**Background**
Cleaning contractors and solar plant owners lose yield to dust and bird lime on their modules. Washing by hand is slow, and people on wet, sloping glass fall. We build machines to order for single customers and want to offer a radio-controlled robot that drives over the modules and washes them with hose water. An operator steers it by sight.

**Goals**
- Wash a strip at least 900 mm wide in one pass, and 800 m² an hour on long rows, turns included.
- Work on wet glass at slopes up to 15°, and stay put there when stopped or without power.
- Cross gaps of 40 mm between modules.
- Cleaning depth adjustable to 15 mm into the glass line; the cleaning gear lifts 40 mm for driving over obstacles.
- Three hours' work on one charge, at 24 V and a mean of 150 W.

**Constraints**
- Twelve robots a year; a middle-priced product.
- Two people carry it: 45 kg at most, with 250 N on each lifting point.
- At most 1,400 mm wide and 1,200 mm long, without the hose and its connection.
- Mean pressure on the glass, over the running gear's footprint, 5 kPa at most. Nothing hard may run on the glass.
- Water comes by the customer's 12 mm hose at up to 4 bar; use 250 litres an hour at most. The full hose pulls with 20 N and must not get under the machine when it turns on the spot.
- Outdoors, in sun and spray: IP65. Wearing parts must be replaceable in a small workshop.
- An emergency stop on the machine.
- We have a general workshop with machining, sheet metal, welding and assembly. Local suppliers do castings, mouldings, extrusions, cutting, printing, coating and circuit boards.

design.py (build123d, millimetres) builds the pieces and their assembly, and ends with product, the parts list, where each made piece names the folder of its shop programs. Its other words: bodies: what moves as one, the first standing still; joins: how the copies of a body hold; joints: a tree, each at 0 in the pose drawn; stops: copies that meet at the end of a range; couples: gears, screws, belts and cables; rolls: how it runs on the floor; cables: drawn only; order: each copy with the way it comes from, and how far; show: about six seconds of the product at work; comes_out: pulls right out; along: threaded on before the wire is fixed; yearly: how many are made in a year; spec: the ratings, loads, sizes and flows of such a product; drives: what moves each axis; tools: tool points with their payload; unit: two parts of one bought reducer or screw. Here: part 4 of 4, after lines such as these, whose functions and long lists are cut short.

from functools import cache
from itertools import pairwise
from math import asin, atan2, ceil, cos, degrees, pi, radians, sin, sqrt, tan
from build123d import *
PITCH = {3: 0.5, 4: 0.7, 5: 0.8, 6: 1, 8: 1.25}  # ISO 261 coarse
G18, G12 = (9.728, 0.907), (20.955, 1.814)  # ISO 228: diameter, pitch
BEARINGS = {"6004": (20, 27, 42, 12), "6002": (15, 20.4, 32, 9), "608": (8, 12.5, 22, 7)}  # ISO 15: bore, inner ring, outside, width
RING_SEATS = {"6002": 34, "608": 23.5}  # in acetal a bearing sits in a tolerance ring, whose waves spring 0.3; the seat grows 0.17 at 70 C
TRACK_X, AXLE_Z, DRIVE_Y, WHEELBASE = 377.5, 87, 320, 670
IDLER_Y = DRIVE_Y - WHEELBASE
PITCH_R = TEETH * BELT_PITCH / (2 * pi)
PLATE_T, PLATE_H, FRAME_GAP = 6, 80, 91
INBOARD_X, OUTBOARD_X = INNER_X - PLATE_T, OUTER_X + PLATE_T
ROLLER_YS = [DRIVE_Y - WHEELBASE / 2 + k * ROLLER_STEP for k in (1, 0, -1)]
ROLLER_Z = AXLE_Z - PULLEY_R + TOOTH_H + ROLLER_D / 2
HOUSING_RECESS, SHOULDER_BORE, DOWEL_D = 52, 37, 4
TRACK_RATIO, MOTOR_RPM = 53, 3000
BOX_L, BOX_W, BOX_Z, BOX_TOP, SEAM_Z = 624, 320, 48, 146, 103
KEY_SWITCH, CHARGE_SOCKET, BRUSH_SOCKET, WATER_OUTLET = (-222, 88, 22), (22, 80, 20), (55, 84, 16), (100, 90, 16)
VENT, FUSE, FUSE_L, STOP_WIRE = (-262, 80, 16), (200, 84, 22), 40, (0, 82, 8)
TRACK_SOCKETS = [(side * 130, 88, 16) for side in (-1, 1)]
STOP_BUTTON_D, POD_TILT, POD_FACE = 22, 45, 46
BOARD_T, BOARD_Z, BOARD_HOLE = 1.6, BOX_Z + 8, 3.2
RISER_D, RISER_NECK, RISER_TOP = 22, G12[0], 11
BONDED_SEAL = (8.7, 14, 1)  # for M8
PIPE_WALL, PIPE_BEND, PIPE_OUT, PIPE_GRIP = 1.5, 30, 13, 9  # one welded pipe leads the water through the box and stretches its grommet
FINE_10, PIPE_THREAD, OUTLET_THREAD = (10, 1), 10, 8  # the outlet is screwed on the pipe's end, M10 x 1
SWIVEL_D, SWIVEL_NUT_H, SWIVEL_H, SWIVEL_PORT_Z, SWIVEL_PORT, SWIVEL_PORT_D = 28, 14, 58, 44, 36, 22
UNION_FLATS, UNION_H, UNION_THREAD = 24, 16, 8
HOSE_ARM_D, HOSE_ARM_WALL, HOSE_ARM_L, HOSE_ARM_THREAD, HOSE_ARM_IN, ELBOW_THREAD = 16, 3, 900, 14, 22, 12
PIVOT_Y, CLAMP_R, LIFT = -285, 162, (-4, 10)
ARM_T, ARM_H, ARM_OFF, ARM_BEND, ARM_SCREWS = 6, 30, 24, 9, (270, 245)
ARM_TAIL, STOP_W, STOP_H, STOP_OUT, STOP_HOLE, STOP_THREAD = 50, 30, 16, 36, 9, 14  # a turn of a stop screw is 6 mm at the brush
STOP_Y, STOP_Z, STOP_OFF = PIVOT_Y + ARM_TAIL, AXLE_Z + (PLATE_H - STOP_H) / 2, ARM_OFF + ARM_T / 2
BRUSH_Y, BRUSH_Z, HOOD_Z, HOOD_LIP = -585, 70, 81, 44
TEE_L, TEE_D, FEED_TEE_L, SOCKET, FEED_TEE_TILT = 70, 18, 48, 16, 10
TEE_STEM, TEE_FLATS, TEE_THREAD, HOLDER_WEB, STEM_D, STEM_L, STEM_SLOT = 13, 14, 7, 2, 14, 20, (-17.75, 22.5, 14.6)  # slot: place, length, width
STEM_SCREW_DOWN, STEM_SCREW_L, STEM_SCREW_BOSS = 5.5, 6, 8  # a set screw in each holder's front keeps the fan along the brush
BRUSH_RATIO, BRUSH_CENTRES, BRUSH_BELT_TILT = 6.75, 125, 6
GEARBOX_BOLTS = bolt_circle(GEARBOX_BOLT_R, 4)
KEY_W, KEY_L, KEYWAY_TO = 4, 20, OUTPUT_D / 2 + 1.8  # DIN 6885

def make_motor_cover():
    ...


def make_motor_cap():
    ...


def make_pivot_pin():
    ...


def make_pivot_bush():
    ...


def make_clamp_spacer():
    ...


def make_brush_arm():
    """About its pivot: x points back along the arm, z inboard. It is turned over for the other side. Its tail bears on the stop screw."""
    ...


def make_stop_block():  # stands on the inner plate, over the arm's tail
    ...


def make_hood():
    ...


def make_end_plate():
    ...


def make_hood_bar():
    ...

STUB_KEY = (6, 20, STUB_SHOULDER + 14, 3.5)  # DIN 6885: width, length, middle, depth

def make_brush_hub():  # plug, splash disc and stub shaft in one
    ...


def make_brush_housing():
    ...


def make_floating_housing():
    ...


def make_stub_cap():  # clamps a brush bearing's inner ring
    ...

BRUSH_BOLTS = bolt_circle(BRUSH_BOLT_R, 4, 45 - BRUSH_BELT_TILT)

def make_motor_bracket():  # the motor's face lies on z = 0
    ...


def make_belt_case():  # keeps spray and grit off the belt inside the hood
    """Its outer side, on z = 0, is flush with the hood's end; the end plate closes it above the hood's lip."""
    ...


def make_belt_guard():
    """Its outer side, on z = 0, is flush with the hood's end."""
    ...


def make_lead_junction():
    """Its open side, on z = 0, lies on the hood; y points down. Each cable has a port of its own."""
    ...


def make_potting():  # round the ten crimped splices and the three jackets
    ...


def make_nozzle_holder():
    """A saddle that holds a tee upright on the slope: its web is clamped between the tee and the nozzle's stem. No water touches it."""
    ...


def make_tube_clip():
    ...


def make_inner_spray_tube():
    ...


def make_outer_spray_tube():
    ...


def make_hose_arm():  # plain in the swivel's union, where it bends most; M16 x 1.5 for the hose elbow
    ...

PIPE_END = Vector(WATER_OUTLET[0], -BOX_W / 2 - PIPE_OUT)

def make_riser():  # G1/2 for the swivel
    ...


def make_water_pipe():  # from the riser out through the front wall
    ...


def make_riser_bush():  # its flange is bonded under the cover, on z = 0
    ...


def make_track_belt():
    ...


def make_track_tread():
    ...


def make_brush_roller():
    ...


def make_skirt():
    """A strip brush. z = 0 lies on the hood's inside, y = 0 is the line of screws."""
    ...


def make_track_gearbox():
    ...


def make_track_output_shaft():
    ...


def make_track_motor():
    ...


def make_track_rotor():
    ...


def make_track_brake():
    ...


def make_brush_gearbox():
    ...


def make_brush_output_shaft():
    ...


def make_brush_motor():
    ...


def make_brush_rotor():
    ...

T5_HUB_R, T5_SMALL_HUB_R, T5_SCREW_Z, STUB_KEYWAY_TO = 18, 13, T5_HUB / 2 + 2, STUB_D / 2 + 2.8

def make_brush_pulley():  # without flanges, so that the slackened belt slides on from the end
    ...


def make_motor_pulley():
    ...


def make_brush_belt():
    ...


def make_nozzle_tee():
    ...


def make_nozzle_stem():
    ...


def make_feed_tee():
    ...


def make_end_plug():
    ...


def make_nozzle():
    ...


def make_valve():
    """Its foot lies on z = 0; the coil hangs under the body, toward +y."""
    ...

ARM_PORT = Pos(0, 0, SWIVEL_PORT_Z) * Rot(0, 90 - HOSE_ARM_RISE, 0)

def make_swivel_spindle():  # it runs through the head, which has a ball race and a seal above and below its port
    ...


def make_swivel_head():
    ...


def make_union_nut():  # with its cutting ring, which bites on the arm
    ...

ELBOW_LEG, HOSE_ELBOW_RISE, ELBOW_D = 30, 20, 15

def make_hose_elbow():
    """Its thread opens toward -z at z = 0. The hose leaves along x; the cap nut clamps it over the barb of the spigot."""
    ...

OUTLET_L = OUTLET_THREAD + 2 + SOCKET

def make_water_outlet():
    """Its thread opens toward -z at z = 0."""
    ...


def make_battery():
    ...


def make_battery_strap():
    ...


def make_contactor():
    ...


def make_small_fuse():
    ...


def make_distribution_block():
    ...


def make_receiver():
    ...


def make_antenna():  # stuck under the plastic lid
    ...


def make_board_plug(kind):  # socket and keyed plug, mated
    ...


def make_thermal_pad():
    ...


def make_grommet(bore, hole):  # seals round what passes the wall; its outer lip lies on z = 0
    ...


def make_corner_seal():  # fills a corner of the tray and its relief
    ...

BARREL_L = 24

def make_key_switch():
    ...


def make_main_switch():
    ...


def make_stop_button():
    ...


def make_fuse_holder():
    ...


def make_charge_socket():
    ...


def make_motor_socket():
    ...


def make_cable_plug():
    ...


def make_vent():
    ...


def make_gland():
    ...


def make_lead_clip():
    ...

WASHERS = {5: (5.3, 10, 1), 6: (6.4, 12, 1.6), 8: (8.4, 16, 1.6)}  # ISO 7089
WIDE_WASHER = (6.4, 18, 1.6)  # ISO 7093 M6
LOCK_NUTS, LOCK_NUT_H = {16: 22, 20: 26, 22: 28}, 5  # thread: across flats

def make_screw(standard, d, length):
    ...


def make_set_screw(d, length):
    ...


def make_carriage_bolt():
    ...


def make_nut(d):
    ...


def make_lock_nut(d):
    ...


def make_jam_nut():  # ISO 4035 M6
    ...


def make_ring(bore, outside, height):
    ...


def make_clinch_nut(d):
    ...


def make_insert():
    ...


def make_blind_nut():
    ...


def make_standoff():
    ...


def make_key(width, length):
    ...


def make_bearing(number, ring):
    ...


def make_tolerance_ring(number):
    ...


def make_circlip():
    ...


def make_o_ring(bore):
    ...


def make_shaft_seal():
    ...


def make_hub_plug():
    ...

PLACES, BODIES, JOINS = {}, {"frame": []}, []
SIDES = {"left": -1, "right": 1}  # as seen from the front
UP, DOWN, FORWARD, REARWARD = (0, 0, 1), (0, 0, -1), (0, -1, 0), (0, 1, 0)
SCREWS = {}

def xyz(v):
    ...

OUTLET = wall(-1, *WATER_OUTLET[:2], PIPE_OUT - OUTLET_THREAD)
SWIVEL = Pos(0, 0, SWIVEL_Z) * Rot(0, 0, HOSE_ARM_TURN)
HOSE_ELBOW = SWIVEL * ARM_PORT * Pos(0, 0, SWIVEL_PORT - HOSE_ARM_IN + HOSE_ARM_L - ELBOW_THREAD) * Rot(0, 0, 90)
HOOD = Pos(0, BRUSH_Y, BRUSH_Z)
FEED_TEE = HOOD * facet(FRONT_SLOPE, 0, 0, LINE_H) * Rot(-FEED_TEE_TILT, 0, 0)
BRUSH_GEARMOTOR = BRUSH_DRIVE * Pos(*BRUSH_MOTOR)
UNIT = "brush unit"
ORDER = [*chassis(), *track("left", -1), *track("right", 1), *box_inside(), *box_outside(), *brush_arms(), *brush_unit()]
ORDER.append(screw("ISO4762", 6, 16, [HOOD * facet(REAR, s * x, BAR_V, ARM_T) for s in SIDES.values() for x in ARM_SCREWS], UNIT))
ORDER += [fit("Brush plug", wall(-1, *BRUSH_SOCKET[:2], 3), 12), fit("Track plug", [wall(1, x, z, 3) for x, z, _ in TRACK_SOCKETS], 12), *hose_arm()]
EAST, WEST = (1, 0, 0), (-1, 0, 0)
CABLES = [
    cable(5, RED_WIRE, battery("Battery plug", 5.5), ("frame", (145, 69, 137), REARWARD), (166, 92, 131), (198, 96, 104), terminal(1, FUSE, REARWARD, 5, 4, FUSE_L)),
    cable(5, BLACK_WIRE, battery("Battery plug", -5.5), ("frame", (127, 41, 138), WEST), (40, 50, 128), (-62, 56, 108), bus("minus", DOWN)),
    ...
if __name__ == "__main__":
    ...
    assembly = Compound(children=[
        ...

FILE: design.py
        *[place * make_motor_cover() for place in PLACES["Motor cover"]],  # Motor cover
        *[place * make_motor_cap() for place in PLACES["Motor cap"]],  # Motor cap
        *[place * make_pivot_pin() for place in PLACES["Pivot pin"]],  # Pivot pin
        *[place * make_pivot_bush() for place in PLACES["Pivot bush"]],  # Pivot bush
        *[place * make_clamp_spacer() for place in PLACES["Clamp spacer"]],  # Clamp spacer
        *[place * make_brush_arm() for place in PLACES["Brush arm"]],  # Brush arm
        *[place * make_stop_block() for place in PLACES["Stop block"]],  # Stop block
        *[place * make_hood() for place in PLACES["Hood"]],  # Hood
        *[place * make_end_plate() for place in PLACES["End plate"]],  # End plate
        *[place * make_hood_bar() for place in PLACES["Hood bar"]],  # Hood bar
        *[place * make_brush_hub() for place in PLACES["Brush hub"]],  # Brush hub
        *[place * make_brush_housing() for place in PLACES["Brush housing"]],  # Brush housing
        *[place * make_floating_housing() for place in PLACES["Floating housing"]],  # Floating housing
        *[place * make_stub_cap() for place in PLACES["Stub cap"]],  # Stub cap
        *[place * make_motor_bracket() for place in PLACES["Motor bracket"]],  # Motor bracket
        *[place * make_belt_case() for place in PLACES["Belt case"]],  # Belt case
        *[place * make_belt_guard() for place in PLACES["Belt guard"]],  # Belt guard
        *[place * make_lead_junction() for place in PLACES["Lead junction"]],  # Lead junction
        *[place * make_nozzle_holder() for place in PLACES["Nozzle holder"]],  # Nozzle holder
        *[place * make_tube_clip() for place in PLACES["Tube clip"]],  # Tube clip
        *[place * make_inner_spray_tube() for place in PLACES["Inner spray tube"]],  # Inner spray tube
        *[place * make_outer_spray_tube() for place in PLACES["Outer spray tube"]],  # Outer spray tube
        *[place * make_hose_arm() for place in PLACES["Hose arm"]],  # Hose arm
        *[place * make_riser() for place in PLACES["Riser"]],  # Riser
        *[place * make_riser_bush() for place in PLACES["Riser bush"]],  # Riser bush
        *[place * make_water_pipe() for place in PLACES["Water pipe"]],  # Water pipe
        *[place * make_track_belt() for place in PLACES["Track belt"]],  # Track belt
        *[place * make_track_tread() for place in PLACES["Track tread"]],  # Track tread
        *[place * make_track_gearbox() for place in PLACES["Track gearbox"]],  # Track gearbox
        *[place * make_track_output_shaft() for place in PLACES["Track output shaft"]],  # Track output shaft
        *[place * make_track_motor() for place in PLACES["Track motor"]],  # Track motor
        *[place * make_track_rotor() for place in PLACES["Track rotor"]],  # Track rotor
        *[place * make_track_brake() for place in PLACES["Track brake"]],  # Track brake
        *[place * make_brush_gearbox() for place in PLACES["Brush gearbox"]],  # Brush gearbox
        *[place * make_brush_output_shaft() for place in PLACES["Brush output shaft"]],  # Brush output shaft
        *[place * make_brush_motor() for place in PLACES["Brush motor"]],  # Brush motor
        *[place * make_brush_rotor() for place in PLACES["Brush rotor"]],  # Brush rotor
        *[place * make_brush_roller() for place in PLACES["Brush roller"]],  # Brush roller
        *[place * make_skirt() for place in PLACES["Skirt"]],  # Skirt
        *[place * make_brush_pulley() for place in PLACES["Brush pulley"]],  # Brush pulley
        *[place * make_motor_pulley() for place in PLACES["Motor pulley"]],  # Motor pulley
        *[place * make_brush_belt() for place in PLACES["Brush belt"]],  # Brush belt
        *[place * make_nozzle_tee() for place in PLACES["Nozzle tee"]],  # Nozzle tee
        *[place * make_feed_tee() for place in PLACES["Feed tee"]],  # Feed tee
        *[place * make_end_plug() for place in PLACES["End plug"]],  # End plug
        *[place * make_nozzle() for place in PLACES["Nozzle"]],  # Nozzle
        *[place * make_nozzle_stem() for place in PLACES["Nozzle stem"]],  # Nozzle stem
        *[place * make_swivel_spindle() for place in PLACES["Swivel spindle"]],  # Swivel spindle
        *[place * make_swivel_head() for place in PLACES["Swivel head"]],  # Swivel head
        *[place * make_hose_elbow() for place in PLACES["Hose elbow"]],  # Hose elbow
        *[place * make_union_nut() for place in PLACES["Union nut"]],  # Union nut
        *[place * make_valve() for place in PLACES["Valve"]],  # Valve
        *[place * make_water_outlet() for place in PLACES["Water outlet"]],  # Water outlet
        *[place * make_battery() for place in PLACES["Battery"]],  # Battery
        *[place * make_battery_strap() for place in PLACES["Battery strap"]],  # Battery strap
        *[place * make_contactor() for place in PLACES["Contactor"]],  # Contactor
        *[place * make_fuse_holder() for place in PLACES["Fuse holder"]],  # Fuse holder
        *[place * make_small_fuse() for place in PLACES["Control fuse"]],  # Control fuse
        *[place * make_small_fuse() for place in PLACES["Charge fuse"]],  # Charge fuse
        *[place * make_distribution_block() for place in PLACES["Distribution block"]],  # Distribution block
        *[place * make_receiver() for place in PLACES["Receiver"]],  # Receiver
        *[place * make_antenna() for place in PLACES["Antenna"]],  # Antenna
        *[place * make_board_plug("Motor plug") for place in PLACES["Motor plug"]],  # Motor plug
        *[place * make_board_plug("Power plug") for place in PLACES["Power plug"]],  # Power plug
        *[place * make_board_plug("Signal plug") for place in PLACES["Signal plug"]],  # Signal plug
        *[place * make_board_plug("Output plug") for place in PLACES["Output plug"]],  # Output plug
        *[place * make_board_plug("Stop plug") for place in PLACES["Stop plug"]],  # Stop plug
        *[place * make_board_plug("Radio plug") for place in PLACES["Radio plug"]],  # Radio plug
        *[place * make_board_plug("Battery plug") for place in PLACES["Battery plug"]],  # Battery plug
        *[place * make_board_plug("Charge plug") for place in PLACES["Charge plug"]],  # Charge plug
        *[place * make_thermal_pad() for place in PLACES["Thermal pad"]],  # Thermal pad
        *[place * make_corner_seal() for place in PLACES["Corner seal"]],  # Corner seal
        *[place * make_potting() for place in PLACES["Potting"]],  # Potting
        *[place * make_ring(*BONDED_SEAL) for place in PLACES["Bonded seal"]],  # Bonded seal
        *[place * make_grommet(4, STOP_WIRE[2]) for place in PLACES["Grommet"]],  # Grommet
        *[place * make_grommet(PIPE_GRIP, WATER_OUTLET[2]) for place in PLACES["Pipe grommet"]],  # Pipe grommet
        *[place * make_key_switch() for place in PLACES["Key switch"]],  # Key switch
        *[place * make_main_switch() for place in PLACES["Main switch"]],  # Main switch
        *[place * make_stop_button() for place in PLACES["Stop button"]],  # Stop button
        *[place * make_charge_socket() for place in PLACES["Charge socket"]],  # Charge socket
        *[place * make_motor_socket() for place in PLACES["Brush socket"]],  # Brush socket
        *[place * make_motor_socket() for place in PLACES["Track socket"]],  # Track socket
        *[place * make_cable_plug() for place in PLACES["Brush plug"]],  # Brush plug
        *[place * make_cable_plug() for place in PLACES["Track plug"]],  # Track plug
        *[place * make_vent() for place in PLACES["Vent"]],  # Vent
        *[place * make_gland() for place in PLACES["Gland M16"]],  # Gland M16
        *[place * make_lead_clip() for place in PLACES["Lead clip"]],  # Lead clip
        *[place * make_shaft_seal() for place in PLACES["Shaft seal"]],  # Shaft seal
        *[place * make_hub_plug() for place in PLACES["Hub plug"]],  # Hub plug
        *[place * make_bearing("6004", "inner") for place in PLACES["Bearing 6004 inner ring"]],  # Bearing 6004 inner ring
        *[place * make_bearing("6004", "outer") for place in PLACES["Bearing 6004 outer ring"]],  # Bearing 6004 outer ring
        *[place * make_bearing("6002", "inner") for place in PLACES["Bearing 6002 inner ring"]],  # Bearing 6002 inner ring
        *[place * make_bearing("6002", "outer") for place in PLACES["Bearing 6002 outer ring"]],  # Bearing 6002 outer ring
        *[place * make_bearing("608", "inner") for place in PLACES["Bearing 608 inner ring"]],  # Bearing 608 inner ring
        *[place * make_bearing("608", "outer") for place in PLACES["Bearing 608 outer ring"]],  # Bearing 608 outer ring
        *[place * make_tolerance_ring("6002") for place in PLACES["Tolerance ring 6002"]],  # Tolerance ring 6002
        *[place * make_tolerance_ring("608") for place in PLACES["Tolerance ring 608"]],  # Tolerance ring 608
        *[place * make_circlip() for place in PLACES["Circlip 34"]],  # Circlip 34
        *[place * make_o_ring(22) for place in PLACES["O-ring 22x2"]],  # O-ring 22x2
        *[place * make_o_ring(51) for place in PLACES["O-ring 51x2"]],  # O-ring 51x2
        *[place * make_o_ring(70) for place in PLACES["O-ring 70x2"]],  # O-ring 70x2
        *[place * make_screw("ISO7380", 3, 5) for place in PLACES["Button screw M3x5"]],  # Button screw M3x5
        *[place * make_screw("ISO7380", 3, 10) for place in PLACES["Button screw M3x10"]],  # Button screw M3x10
        *[place * make_screw("ISO7380", 4, 10) for place in PLACES["Button screw M4x10"]],  # Button screw M4x10
        *[place * make_screw("ISO7380", 4, 12) for place in PLACES["Button screw M4x12"]],  # Button screw M4x12
        *[place * make_screw("ISO7380", 4, 14) for place in PLACES["Button screw M4x14"]],  # Button screw M4x14
        *[place * make_screw("ISO7380", 5, 10) for place in PLACES["Button screw M5x10"]],  # Button screw M5x10
        *[place * make_screw("ISO7380", 5, 12) for place in PLACES["Button screw M5x12"]],  # Button screw M5x12
        *[place * make_screw("ISO7380", 5, 16) for place in PLACES["Button screw M5x16"]],  # Button screw M5x16
        *[place * make_screw("ISO7380", 5, 20) for place in PLACES["Button screw M5x20"]],  # Button screw M5x20
        *[place * make_screw("ISO7380", 5, 25) for place in PLACES["Button screw M5x25"]],  # Button screw M5x25
        *[place * make_screw("ISO7380", 6, 12) for place in PLACES["Button screw M6x12"]],  # Button screw M6x12
        *[place * make_screw("ISO7380", 6, 16) for place in PLACES["Button screw M6x16"]],  # Button screw M6x16
        *[place * make_screw("ISO7380", 8, 12) for place in PLACES["Button screw M8x12"]],  # Button screw M8x12
        *[place * make_screw("ISO7380", 8, 40) for place in PLACES["Button screw M8x40"]],  # Button screw M8x40
        *[place * make_screw("ISO4762", 4, 25) for place in PLACES["Cap screw M4x25"]],  # Cap screw M4x25
        *[place * make_screw("ISO4762", 5, 20) for place in PLACES["Cap screw M5x20"]],  # Cap screw M5x20
        *[place * make_screw("ISO4762", 5, 30) for place in PLACES["Cap screw M5x30"]],  # Cap screw M5x30
        *[place * make_screw("ISO4762", 6, 16) for place in PLACES["Cap screw M6x16"]],  # Cap screw M6x16
        *[place * make_screw("ISO4762", 6, 35) for place in PLACES["Cap screw M6x35"]],  # Cap screw M6x35
        *[place * make_screw("ISO4762", 6, 45) for place in PLACES["Cap screw M6x45"]],  # Cap screw M6x45
        *[place * make_screw("ISO4762", 6, 60) for place in PLACES["Cap screw M6x60"]],  # Cap screw M6x60
        *[place * make_screw("ISO4017", 5, 12) for place in PLACES["Hexagon bolt M5x12"]],  # Hexagon bolt M5x12
        *[place * make_screw("ISO4017", 6, 20) for place in PLACES["Hexagon bolt M6x20"]],  # Hexagon bolt M6x20
        *[place * make_screw("ISO4017", 6, 35) for place in PLACES["Hexagon bolt M6x35"]],  # Hexagon bolt M6x35
        *[place * make_screw("ISO4017", 6, 45) for place in PLACES["Hexagon bolt M6x45"]],  # Hexagon bolt M6x45
        *[place * make_screw("ISO4017", 8, 35) for place in PLACES["Hexagon bolt M8x35"]],  # Hexagon bolt M8x35
        *[place * make_nut(4) for place in PLACES["Nut M4"]],  # Nut M4
        *[place * make_nut(6) for place in PLACES["Nut M6"]],  # Nut M6
        *[place * make_nut(8) for place in PLACES["Nut M8"]],  # Nut M8
        *[place * make_jam_nut() for place in PLACES["Jam nut M6"]],  # Jam nut M6
        *[place * make_ring(*WASHERS[5]) for place in PLACES["Washer M5"]],  # Washer M5
        *[place * make_ring(*WASHERS[6]) for place in PLACES["Washer M6"]],  # Washer M6
        *[place * make_ring(*WASHERS[8]) for place in PLACES["Washer M8"]],  # Washer M8
        *[place * make_set_screw(3, STEM_SCREW_L) for place in PLACES["Set screw M3x6"]],  # Set screw M3x6
        *[place * make_set_screw(4, 6) for place in PLACES["Set screw M4x6"]],  # Set screw M4x6
        *[place * make_ring(0, DOWEL_D, 12) for place in PLACES["Dowel 4x12"]],  # Dowel 4x12
        *[place * make_clinch_nut(4) for place in PLACES["Clinch nut M4"]],  # Clinch nut M4
        *[place * make_insert() for place in PLACES["Insert M3"]],  # Insert M3
        *[place * make_ring(0, 4, 10) for place in PLACES["Stud M4x10"]],  # Stud M4x10
        *[place * make_blind_nut() for place in PLACES["Blind nut M4"]],  # Blind nut M4
        *[place * make_standoff() for place in PLACES["Standoff M3x8"]],  # Standoff M3x8
        *[place * make_ring(*WIDE_WASHER) for place in PLACES["Wide washer M6"]],  # Wide washer M6
        *[place * make_carriage_bolt() for place in PLACES["Carriage bolt M8x50"]],  # Carriage bolt M8x50
        *[place * make_key(KEY_W, KEY_L) for place in PLACES["Key 4x4x20"]],  # Key 4x4x20
        *[place * make_key(*STUB_KEY[:2]) for place in PLACES["Key 6x6x20"]],  # Key 6x6x20
        *[place * make_lock_nut(16) for place in PLACES["Lock nut M16"]],  # Lock nut M16
        *[place * make_lock_nut(20) for place in PLACES["Lock nut M20"]],  # Lock nut M20
        *[place * make_lock_nut(22) for place in PLACES["Lock nut M22"]],  # Lock nut M22
    ])

RED, WHITE, BARE, STEEL, BLACK = "#d2143c paint", "#efede4 paint", "aluminium", "stainless steel", "black plastic"
SHEET_ALLOY, BAR_ALLOY, STAINLESS, ACETAL = "aluminium 5052-H32", "aluminium 6061-T6", "stainless steel 303", "acetal (POM)"
WELDABLE, WHITE_PLASTIC = "stainless steel 304", "#efede4 plastic"


def thread(male, size, start, end):
    d, pitch = size
    return {"male": male, "d": d, "pitch": pitch, "from": xyz(start), "to": xyz(end)}


def along_z(male, size, start, end, spot=(0, 0)):
    return thread(male, size, (*spot, start), (*spot, end))


def made(name, material, finish, **more):
    return {name: {"folder": name.lower().replace(" ", "_"), "material": material, "finish": finish, **more}}


def bought(name, what, material, finish, grams, *threads, **more):
    return {name: {"bought": what, "material": material, "finish": finish, "grams": grams, **({"threads": list(threads)} if threads else {}), **more}}


def panel(name, what, grams, d, length=BARREL_L, *threads):
    return bought(name, what, "PA6", BLACK, grams, along_z(True, (d, 1.5), 0, -length), *threads)


TRACK_UNIT = "IP65 planetary gearbox 52 mm 53:1 with brushless motor 24 V 150 W 3000 rpm, Hall sensors and spring-applied brake 24 V 6 W 1 Nm"
BRUSH_UNIT = "IP65 planetary gearbox 52 mm 6.75:1 with brushless motor 24 V 120 W 3000 rpm and Hall sensors"
TRACK_BELT = "polyurethane timing belt 75 T10 1780 with K13 guide and bonded EPDM tread, Shore A35"
SWIVEL_UNIT, FINE_16 = "brass ball-bearing swivel elbow for hose booms, G1/2 x cutting-ring union 16, 10 bar, tilting moment 40 Nm", (HOSE_ARM_D, 1.5)
MOTOR_SOCKET, MOTOR_PLUG = (f"{kind} M16 IP67, three pins of 10 A and seven of 2 A" for kind in ("panel socket", "keyed field-wireable cable plug"))
PIECES = {
    **made("Tray", SHEET_ALLOY, WHITE),
    **made("Cover", SHEET_ALLOY, WHITE),
    **made("Cover gasket", "foam", "black foam"),
    **made("Lid", "ASA", WHITE_PLASTIC),
    **made("Lid gasket", "foam", "black foam"),
    **made("Switch gasket", "foam", "black foam"),
    **made("Cross member", BAR_ALLOY, BARE),
    **made("End tab", BAR_ALLOY, BARE),
    **made("Packer", BAR_ALLOY, BARE),
    **made("Stop pod", "PA12", "yellow plastic"),
    **made("Battery tray", SHEET_ALLOY, BARE),
    **made("Battery pad", "foam", "black foam"),
    **made("Driver board", "FR4", "green plastic"),
    **made("Controller board", "FR4", "green plastic"),
    **made("Handle post", BAR_ALLOY, BARE),
    **made("Handle bracket", BAR_ALLOY, BARE),
    **made("Handle doubler", SHEET_ALLOY, BARE),
    **made("Handle corner", "PA12", "#34383a plastic"),
    **made("Handle tube", BAR_ALLOY, BARE),
    **made("Inner plate", BAR_ALLOY, RED),
    **made("Outer plate", BAR_ALLOY, RED),
    **made("Frame spacer", BAR_ALLOY, BARE),
    **made("Roller axle", STAINLESS, STEEL),
    **made("Idler axle", STAINLESS, STEEL),
    **made("Roller collar", BAR_ALLOY, BARE),
    **made("Idler collar", BAR_ALLOY, BARE),
    **made("Roller", ACETAL, WHITE_PLASTIC),
    **made("Pulley", "PA12", WHITE_PLASTIC),
    **made("Pulley sleeve", BAR_ALLOY, BARE),
    **made("Drive hub", "aluminium 7075-T6", BARE),
    **made("Idler hub", BAR_ALLOY, BARE),
    **made("Bearing housing", BAR_ALLOY, BARE),
    **made("Tension slide", BAR_ALLOY, "black paint"),
    **made("Tension block", BAR_ALLOY, "black paint"),
    **made("Motor flange", BAR_ALLOY, BARE),
    **made("Motor cover", BAR_ALLOY, WHITE),
    **made("Motor cap", ACETAL, BLACK),
    **made("Pivot pin", STAINLESS, STEEL),
    **made("Pivot bush", ACETAL, BLACK),
    **made("Clamp spacer", BAR_ALLOY, BARE),
    **made("Brush arm", SHEET_ALLOY, BARE),
    **made("Stop block", BAR_ALLOY, BARE),
    **made("Hood", SHEET_ALLOY, RED),
    **made("End plate", BAR_ALLOY, RED),
    **made("Hood bar", BAR_ALLOY, BARE),
    **made("Brush hub", BAR_ALLOY, BARE),
    **made("Brush housing", ACETAL, WHITE_PLASTIC),
    **made("Floating housing", ACETAL, WHITE_PLASTIC),
    **made("Stub cap", BAR_ALLOY, BARE),
    **made("Motor bracket", SHEET_ALLOY, WHITE),
    **made("Belt case", "PA12", WHITE_PLASTIC),
    **made("Belt guard", "ASA", WHITE_PLASTIC),
    **made("Lead junction", "PA12", WHITE_PLASTIC),
    **made("Nozzle holder", "PA12", WHITE_PLASTIC),
    **made("Tube clip", "PA12", WHITE_PLASTIC),
    **made("Inner spray tube", "LDPE", WHITE_PLASTIC),
    **made("Outer spray tube", "LDPE", WHITE_PLASTIC),
    **made("Hose arm", BAR_ALLOY, BARE, threads=[along_z(True, FINE_16, HOSE_ARM_L, HOSE_ARM_L - HOSE_ARM_THREAD)]),
    **made("Riser", WELDABLE, STEEL),
    **made("Riser bush", BAR_ALLOY, BARE),
    **made("Water pipe", WELDABLE, STEEL, threads=[thread(True, FINE_10, PIPE_END, PIPE_END + Vector(0, PIPE_THREAD))]),
    **bought("Track belt", TRACK_BELT, "TPU", WHITE_PLASTIC, 600),
    **bought("Track tread", TRACK_BELT, "rubber EPDM", "black rubber", 1750),
    **bought("Track gearbox", TRACK_UNIT, "steel", STEEL, 620, *[along_z(False, (5, PITCH[5]), 0, 12, spot) for spot in GEARBOX_BOLTS]),
    **bought("Track output shaft", TRACK_UNIT, "steel", STEEL, 330),
    **bought("Track motor", TRACK_UNIT, "steel", "black paint", 850),
    **bought("Track rotor", TRACK_UNIT, "steel", STEEL, 300),
    **bought("Track brake", TRACK_UNIT, "steel", "zinc steel", 280),
    **bought("Brush gearbox", BRUSH_UNIT, "steel", BARE, 330, *[along_z(False, (5, PITCH[5]), 0, 12, spot) for spot in BRUSH_BOLTS]),
    **bought("Brush output shaft", BRUSH_UNIT, "steel", STEEL, 150),
    **bought("Brush motor", BRUSH_UNIT, "steel", "black paint", 620),
    **bought("Brush rotor", BRUSH_UNIT, "steel", STEEL, 220),
    **bought("Brush roller", "roller brush 140 x 1100, nylon bristles in a polypropylene sleeve 60 on an aluminium tube 54 x 50", "PA6", "#d8d6cc plastic", 1900),
    **bought("Skirt", "strip brush 55 x 1176, nylon bristles", "PA6", "#c9c7bc plastic", 160),
    **bought("Brush pulley", "timing pulley T5, 30 teeth, without flanges, bore 20 with keyway", "aluminium", BARE, 85, thread(False, (4, PITCH[4]), (T5_HUB_R, 0, T5_SCREW_Z), (STUB_KEYWAY_TO, 0, T5_SCREW_Z))),
    **bought("Motor pulley", "timing pulley T5, 30 teeth, bore 12 with keyway", "aluminium", BARE, 90, thread(False, (4, PITCH[4]), (T5_SMALL_HUB_R, 0, T5_SCREW_Z), (KEYWAY_TO, 0, T5_SCREW_Z))),
    **bought("Brush belt", "timing belt 10 T5 400", "TPU", "black rubber", 9),
    **bought("Nozzle tee", "push-fit swivel branch tee 10 x G1/8", ACETAL, WHITE_PLASTIC, 17, along_z(True, G18, -TEE_STEM, -TEE_STEM - TEE_THREAD)),
    **bought("Feed tee", "push-fit tee 10", ACETAL, BLACK, 13),
    **bought("End plug", "push-fit plug 10", ACETAL, WHITE_PLASTIC, 2),
    **bought("Nozzle", "flat fan nozzle G1/8, 120 deg, 0.75 l/min at 3 bar", "stainless steel 316", STEEL, 8, along_z(True, G18, 0, -TEE_THREAD)),
    **bought("Nozzle stem", "round pipe socket G1/8 x 20", "stainless steel 316", STEEL, 12, along_z(False, G18, 0, STEM_L)),
    **bought("Swivel spindle", SWIVEL_UNIT, "brass", "brass", 90, along_z(False, G12, 0, RISER_TOP)),
    **bought("Swivel head", SWIVEL_UNIT, "brass", "brass", 150, thread(True, (SWIVEL_PORT_D, 1.5), *[(ARM_PORT * Pos(0, 0, z)).position for z in (SWIVEL_PORT, SWIVEL_PORT - 12)])),
    **bought("Union nut", "union nut M22x1.5 with cutting ring 16", "stainless steel 316", STEEL, 28, along_z(False, (SWIVEL_PORT_D, 1.5), 0, UNION_THREAD)),
    **bought("Hose elbow", "hose elbow 12 x M16x1.5 female with barbed spigot and cap nut, anodised", "aluminium", BARE, 18, along_z(False, FINE_16, 0, ELBOW_THREAD)),
    **bought("Valve", "solenoid water valve 24 V 5 W, normally shut, with a 100 mesh inlet screen, push-fit 10, IP67", "PA6", WHITE_PLASTIC, 140),
    **bought("Water outlet", "push-fit straight adaptor 10 x M10x1 female with sealing ring", ACETAL, BLACK, 6, along_z(False, FINE_10, 0, OUTLET_THREAD)),
    **bought("Battery", "lithium-ion battery pack 24 V 20 Ah 40 A with protection board (BMS), thermistor, XT90 and XT30 sockets and a lifting loop", "ABS", "#24508c plastic", 3200),
    **bought("Battery strap", "hook-and-loop strap 25 x 600", "fabric", "black fabric", 14),
    **bought("Contactor", "contactor 50 A, coil 24 V 4 W", "PA6", BLACK, 190),
    **panel("Fuse holder", "panel fuse holder 22 mm IP67 with fuse 10 x 38, 30 A", 40, FUSE[2], FUSE_L),
    **bought("Control fuse", "blade fuse holder on an adhesive base with fuse 3 A", "PA6", BLACK, 10),
    **bought("Charge fuse", "blade fuse holder on an adhesive base with fuse 7.5 A", "PA6", BLACK, 10),
    **bought("Distribution block", "four-way blade fuse block 60 A with minus bus, three fuses 10 A and one fuse 1 A", "PA6", "grey plastic", 70),
    **bought("Receiver", "radio receiver 2.4 GHz 5 V 0.3 W with failsafe", "ABS", BLACK, 15),
    **bought("Antenna", "adhesive antenna 2.4 GHz with coaxial lead", "FR4", BLACK, 2),
    **bought("Motor plug", "connector Mini-Fit Jr 10-way 13 A, socket and plug", "PA6", WHITE_PLASTIC, 8),
    **bought("Power plug", "connector XT60 2-way 30 A, socket and plug", "PA6", "yellow plastic", 7),
    **bought("Signal plug", "connector JST XH 4-way, socket and plug", "PA6", WHITE_PLASTIC, 1),
    **bought("Output plug", "connector JST XH 2-way, socket and plug", "PA6", WHITE_PLASTIC, 1),
    **bought("Stop plug", "connector JST VH 2-way, socket and plug", "PA6", WHITE_PLASTIC, 1),
    **bought("Radio plug", "connector JST XH 3-way, socket and plug", "PA6", WHITE_PLASTIC, 1),
    **bought("Battery plug", "keyed connector XT90 2-way 45 A", "PA6", "yellow plastic", 9),
    **bought("Charge plug", "keyed connector XT30 2-way 15 A", "PA6", "yellow plastic", 1),
    **bought("Thermal pad", "soft thermal gap pad 44 x 14 x 6.5", "silicone", "grey rubber", 10),
    **bought("Corner seal", "bead of white polyurethane sealant", "rubber", "white rubber", 3),
    **bought("Potting", "polyurethane potting resin round ten crimp splice connectors", "resin", BLACK, 22),
    **bought("Bonded seal", "bonded seal M8, stainless steel with an NBR lip", "stainless steel 304", STEEL, 1),
    **bought("Grommet", "sealing grommet 4 x 8 x 2", "rubber EPDM", "black rubber", 1),
    **bought("Pipe grommet", "sealing grommet 9 x 16 x 2", "rubber EPDM", "black rubber", 1),
    **panel("Key switch", "key switch 22 mm IP65 24 V 5 A", 35, KEY_SWITCH[2]),
    **bought("Main switch", "snap-in rocker switch 28 x 22 IP67, for a panel gasket, two poles of 30 A in parallel", "PA6", BLACK, 22),
    **bought("Stop button", "latching emergency stop button 22 mm IP65 24 V 5 A", "PA6", "red plastic", 40, along_z(True, (STOP_BUTTON_D, 1.5), 0, -BARREL_L)),
    **panel("Charge socket", "panel socket 2-way 10 A IP67 with cap", 20, CHARGE_SOCKET[2]),
    **panel("Brush socket", MOTOR_SOCKET, 14, BRUSH_SOCKET[2], 16, along_z(True, (16, 0.75), 12, 3)),
    **panel("Track socket", MOTOR_SOCKET, 14, TRACK_SOCKETS[0][2], 16, along_z(True, (16, 0.75), 12, 3)),
    **bought("Brush plug", MOTOR_PLUG, "PA6", BLACK, 18, along_z(False, (16, 0.75), 0, 9)),
    **bought("Track plug", MOTOR_PLUG, "PA6", BLACK, 18, along_z(False, (16, 0.75), 0, 9)),
    **panel("Vent", "membrane vent M16x1.5", 4, VENT[2], 10),
    "Gland M16": {"bought": "GLAND M16", "finish": BLACK},
    **bought("Lead clip", "P-clip 8 mm", "PA6", BLACK, 1),
    **bought("Shaft seal", "shaft seal 25 x 42 x 7", "rubber NBR", "black rubber", 10),
    **bought("Hub plug", "blanking plug 32", "LDPE", BLACK, 3),
    **{f"Bearing {number} {ring} ring": {"bought": f"stainless ball bearing S{number}-2RS with two rubber seals and waterproof grease", "material": "stainless steel 420", "finish": STEEL, "grams": grams}
       for number, both in {"6004": (20, 49), "6002": (9, 21), "608": (3, 9)}.items() for ring, grams in zip(("inner", "outer"), both)},
    **{name: spec for number in RING_SEATS for name, spec in bought(f"Tolerance ring {number}", "tolerance ring AN {2} x {3}".format(*BEARINGS[number]), "stainless spring steel 301", STEEL, 1).items()},
    **{f"O-ring {bore}x2": {"bought": f"ORING {bore}x2"} for bore in (22, 51, 70)},
    **{name: {"bought": f"{standard} M{d}x{length}", "finish": STEEL} for name, (standard, d, length) in SCREWS.items()},
    **{name: {"bought": what, "finish": STEEL} for name, what in {
        "Nut M4": "ISO10511 M4", "Nut M6": "ISO7040 M6", "Nut M8": "ISO7040 M8", "Jam nut M6": "ISO4035 M6", "Washer M5": "ISO7089 M5", "Washer M6": "ISO7089 M6", "Washer M8": "ISO7089 M8",
        "Set screw M3x6": "ISO4026 M3x6", "Set screw M4x6": "ISO4026 M4x6", "Dowel 4x12": "ISO2338 4x12",
        "Clinch nut M4": "CLINCH M4", "Stud M4x10": "STUD M4x10"}.items()},
    "Insert M3": {"bought": "INSERT M3x4"},

    **bought("Blind nut M4", "blind self-clinching nut M4", "stainless steel 303", STEEL, 1, along_z(False, (4, PITCH[4]), -0.9, 6.2)),
    **bought("Standoff M3x8", "blind self-clinching standoff M3x8", "stainless steel 303", STEEL, 0.6, along_z(False, (3, PITCH[3]), BOARD_Z - BOX_Z, BOARD_Z - BOX_Z - 4)),
    **bought("Circlip 34", "internal circlip DIN 472 34 x 1.5", "stainless spring steel 301", STEEL, 3, flexible=True),
    **bought("Wide washer M6", "wide washer ISO 7093 M6", "stainless steel 304", STEEL, 3),
    **bought("Carriage bolt M8x50", "carriage bolt DIN 603 M8x50", "stainless steel 304", STEEL, 27, along_z(True, (8, PITCH[8]), -28, -50)),
    **bought("Key 4x4x20", "parallel key DIN 6885 A 4x4x20", "steel C45", "steel", 2),
    **bought("Key 6x6x20", "parallel key DIN 6885 A 6x6x20", "stainless steel 316", STEEL, 5),
    **{name: spec for d in LOCK_NUTS for name, spec in bought(f"Lock nut M{d}", f"lock nut M{d}x1.5", "stainless steel 304", STEEL, d // 2, along_z(False, (d, 1.5), 0, LOCK_NUT_H)).items()},
}


def hinge(name, on, point, axis=EAST, **more):
    return {"name": name, "type": "hinge", "on": on, "moves": name, "at": xyz(point), "axis": list(axis), **more}


def track_joints(name, s):
    spots = {"drive": (DRIVE_Y, AXLE_Z), "rotor": (DRIVE_Y, AXLE_Z), "idler": (IDLER_Y, AXLE_Z), **{f"roller {k}": (y, ROLLER_Z) for k, y in enumerate(ROLLER_YS, 1)}}
    return [hinge(f"{name} {part}", "frame", (s * TRACK_X, *spot)) for part, spot in spots.items()]


def track_couples(name, n):
    on_belt = {"idler": f"Pulley-{2 * n}", **{f"roller {k}": f"Roller-{3 * (n - 1) + k}" for k in (1, 2, 3)}}
    return [{"follows": f"{name} rotor", "drive": f"{name} drive", "ratio": TRACK_RATIO, "between": [f"Track rotor-{n}", f"Track output shaft-{n}"], "unit": True},
            *[{"follows": f"{name} {part}", "drive": f"{name} drive", "between": [wheel, f"Pulley-{2 * n - 1}"], "belt": f"Track belt-{n}"} for part, wheel in on_belt.items()]]


STOP_TURNS = ((PLATE_H - ARM_H) / 2 + 1) / PITCH[6]  # until it is out of its block


def stops_for(lift):
    """How far both stop screws are backed out for that brush height."""
    return {f"{name} stop": ceil(360 * ARM_TAIL * sin(radians(-lift)) / PITCH[6]) for name in SIDES}


def driven(mm):
    """The robot runs forward on both tracks."""
    return {"roll": mm, **{f"{name} drive": round(degrees(mm / PITCH_R)) for name in SIDES}}


product = {
    "name": "Solar panel cleaning robot",
    "yearly": 12,
    "pieces": PIECES,
    "bodies": BODIES,
    "joins": JOINS,
    "joints": [
        *track_joints("left", -1), *track_joints("right", 1),
        {**hinge(UNIT, "frame", (0, PIVOT_Y, AXLE_Z), WEST, range=list(LIFT), holds_by=["Clamp spacer-1", "Inner plate-1"], after=stops_for(LIFT[0])), "name": "brush height"},
        *[{**hinge(f"{name} stop", "frame", (s * (INBOARD_X - STOP_OFF), STOP_Y, STOP_Z), UP), "type": "screw", "pitch": PITCH[6], "range": [0, 360 * STOP_TURNS], "comes_out": True} for name, s in SIDES.items()],
        hinge("brush", UNIT, HOOD.position, WEST),
        hinge("brush pulley", UNIT, BRUSH_GEARMOTOR.position, WEST),
        hinge("brush rotor", UNIT, BRUSH_GEARMOTOR.position, WEST),
        hinge("swivel", "frame", SWIVEL.position, UP),
    ],
    "stops": [{"joint": "brush height", "at": end, "between": ["Carriage bolt M8x50-1", "Inner plate-1"]} for end in LIFT],
    "couples": [
        *track_couples("left", 1), *track_couples("right", 2),
        {"follows": "brush pulley", "drive": "brush", "between": ["Motor pulley-1", "Brush pulley-1"], "belt": "Brush belt-1"},
        {"follows": "brush rotor", "drive": "brush pulley", "ratio": BRUSH_RATIO, "between": ["Brush rotor-1", "Brush output shaft-1"], "unit": True},
    ],
    "drives": [
        *[{"joint": f"{name} drive", "by": [f"Track motor-{n}", f"Track rotor-{n}"], "rated": 12, "peak": 25, "speed": round(6 * MOTOR_RPM / TRACK_RATIO), "brake": True} for n, name in enumerate(SIDES, 1)],
        {"joint": "brush", "by": ["Brush motor-1", "Brush rotor-1"], "rated": 2, "peak": 4, "speed": round(6 * MOTOR_RPM / BRUSH_RATIO), "brake": False},
    ],
    "tools": [{"on": "Brush roller-1", "at": [0, BRUSH_Y, 0], "payload_kg": 0}],
    "rolls": {"along": list(FORWARD), "wheels": []},
    # Rails
    #   battery 24 V (29.4 V charged), 40 A at most: keyed plug, fuse 30 A in the rear wall, main switch, then the contactor and the control fuse; leads of 6 mm2
    #   drive rail 24 V, 17 A rated, 30 A peak: contactor, then a fuse of 10 A and a lead of 2 x 2.5 mm2 for each driver board, which makes its own 5 V
    #     the controller charges the drivers' 2820 uF through 47 ohms (0.6 A at most), and closes the contactor once the rail, which the drivers' logic already loads, is within 4 V of the battery
    #     that lead (0.33 mm2, plug 3 A, track 2 A) meets the rail only behind the fuse block's fourth fuse, of 1 A
    #   control rail 24 V, 1.1 A: fuse 3 A and key switch to the controller board, which makes 5 V for itself and the receiver
    #   armed rail 24 V, 0.9 A: the control rail behind the board's 2 A fuse and the stop button; no motor can feed it
    #   charging, 5 A: from the capped socket in the front wall through a fuse of 7.5 A and a keyed plug to the battery's protection board
    # Loads and inputs
    #   left and right track motor, 6 A, 10 A peak, with Hall sensors and brake: driver boards 1 and 2, one white lead each, plugged into the rear wall
    #   brush motor, 5 A, 10 A peak, with Hall sensors: driver board 3, through the plug on the front wall, one lead of 3 x 1 + 7 x 0.25 mm2 and the junction
    #   brakes, 0.25 A each: on the armed rail, through the signal leads, switched by their driver board; the stop button drops them whatever the processors do
    #   contactor coil, 0.17 A, and water valve, 0.2 A (two cores of the brush's lead, as far as the junction): on the armed rail, switched by the controller board
    #   receiver: serial input of the controller board; tilt and both rails' voltages are measured on that board, motor current on the drivers (167 mV/A, limited pulse by pulse)
    "cables": CABLES,
    "order": ORDER,
    "show": [
        {"move": {**stops_for(-2), "brush height": -2}, "seconds": 0.5},  # bristles 10 mm into the glass
        {"move": {**driven(800), "brush": 5400, "swivel": -20}, "seconds": 2, "steady": True},
        {"move": {"brush height": 10, "swivel": 40}, "seconds": 1},
        {"move": {**driven(200), "swivel": 250}, "seconds": 1.5},  # the arm swings over the raised brush
        {"move": {**stops_for(0), "brush height": 0, "swivel": 360}, "seconds": 1},
    ],
    "spec": {
        "grams": 37000,
        "volts": 24,
        "watts": 150,  # mean at work: tracks 65, brush 65, coils and boards 20
        "run_hours": 3,
        "ip": 65,
        "mates": [["Riser-1", "G1/2"]],
        "flows": [
            {"of": "water", "bar": 4, "bore": 6, "in": xyz((HOSE_ELBOW * Pos(ELBOW_LEG - 2, 0, HOSE_ELBOW_RISE)).position), "out": xyz((OUTLET * Pos(0, 0, OUTLET_L - 2)).position)},
            {"of": "water", "bar": 4, "bore": 1, "in": xyz((FEED_TEE * Pos(0, FEED_TEE_L / 2, 0)).position), "out": xyz((PLACES["Nozzle"][1] * Pos(0, 0, 2)).position)},
        ],
        "loads": [
            *[{"on": f"Handle tube-{n}", "newtons": 250, "way": list(UP)} for n in (1, 2)],  # carried by two people
            {"on": "Hose elbow-1", "newtons": 20, "way": list(DOWN)},  # the full hose hangs on the arm
            *[{"joint": f"{name} drive", "newton_metres": 25} for name in SIDES],
        ],
    },
}
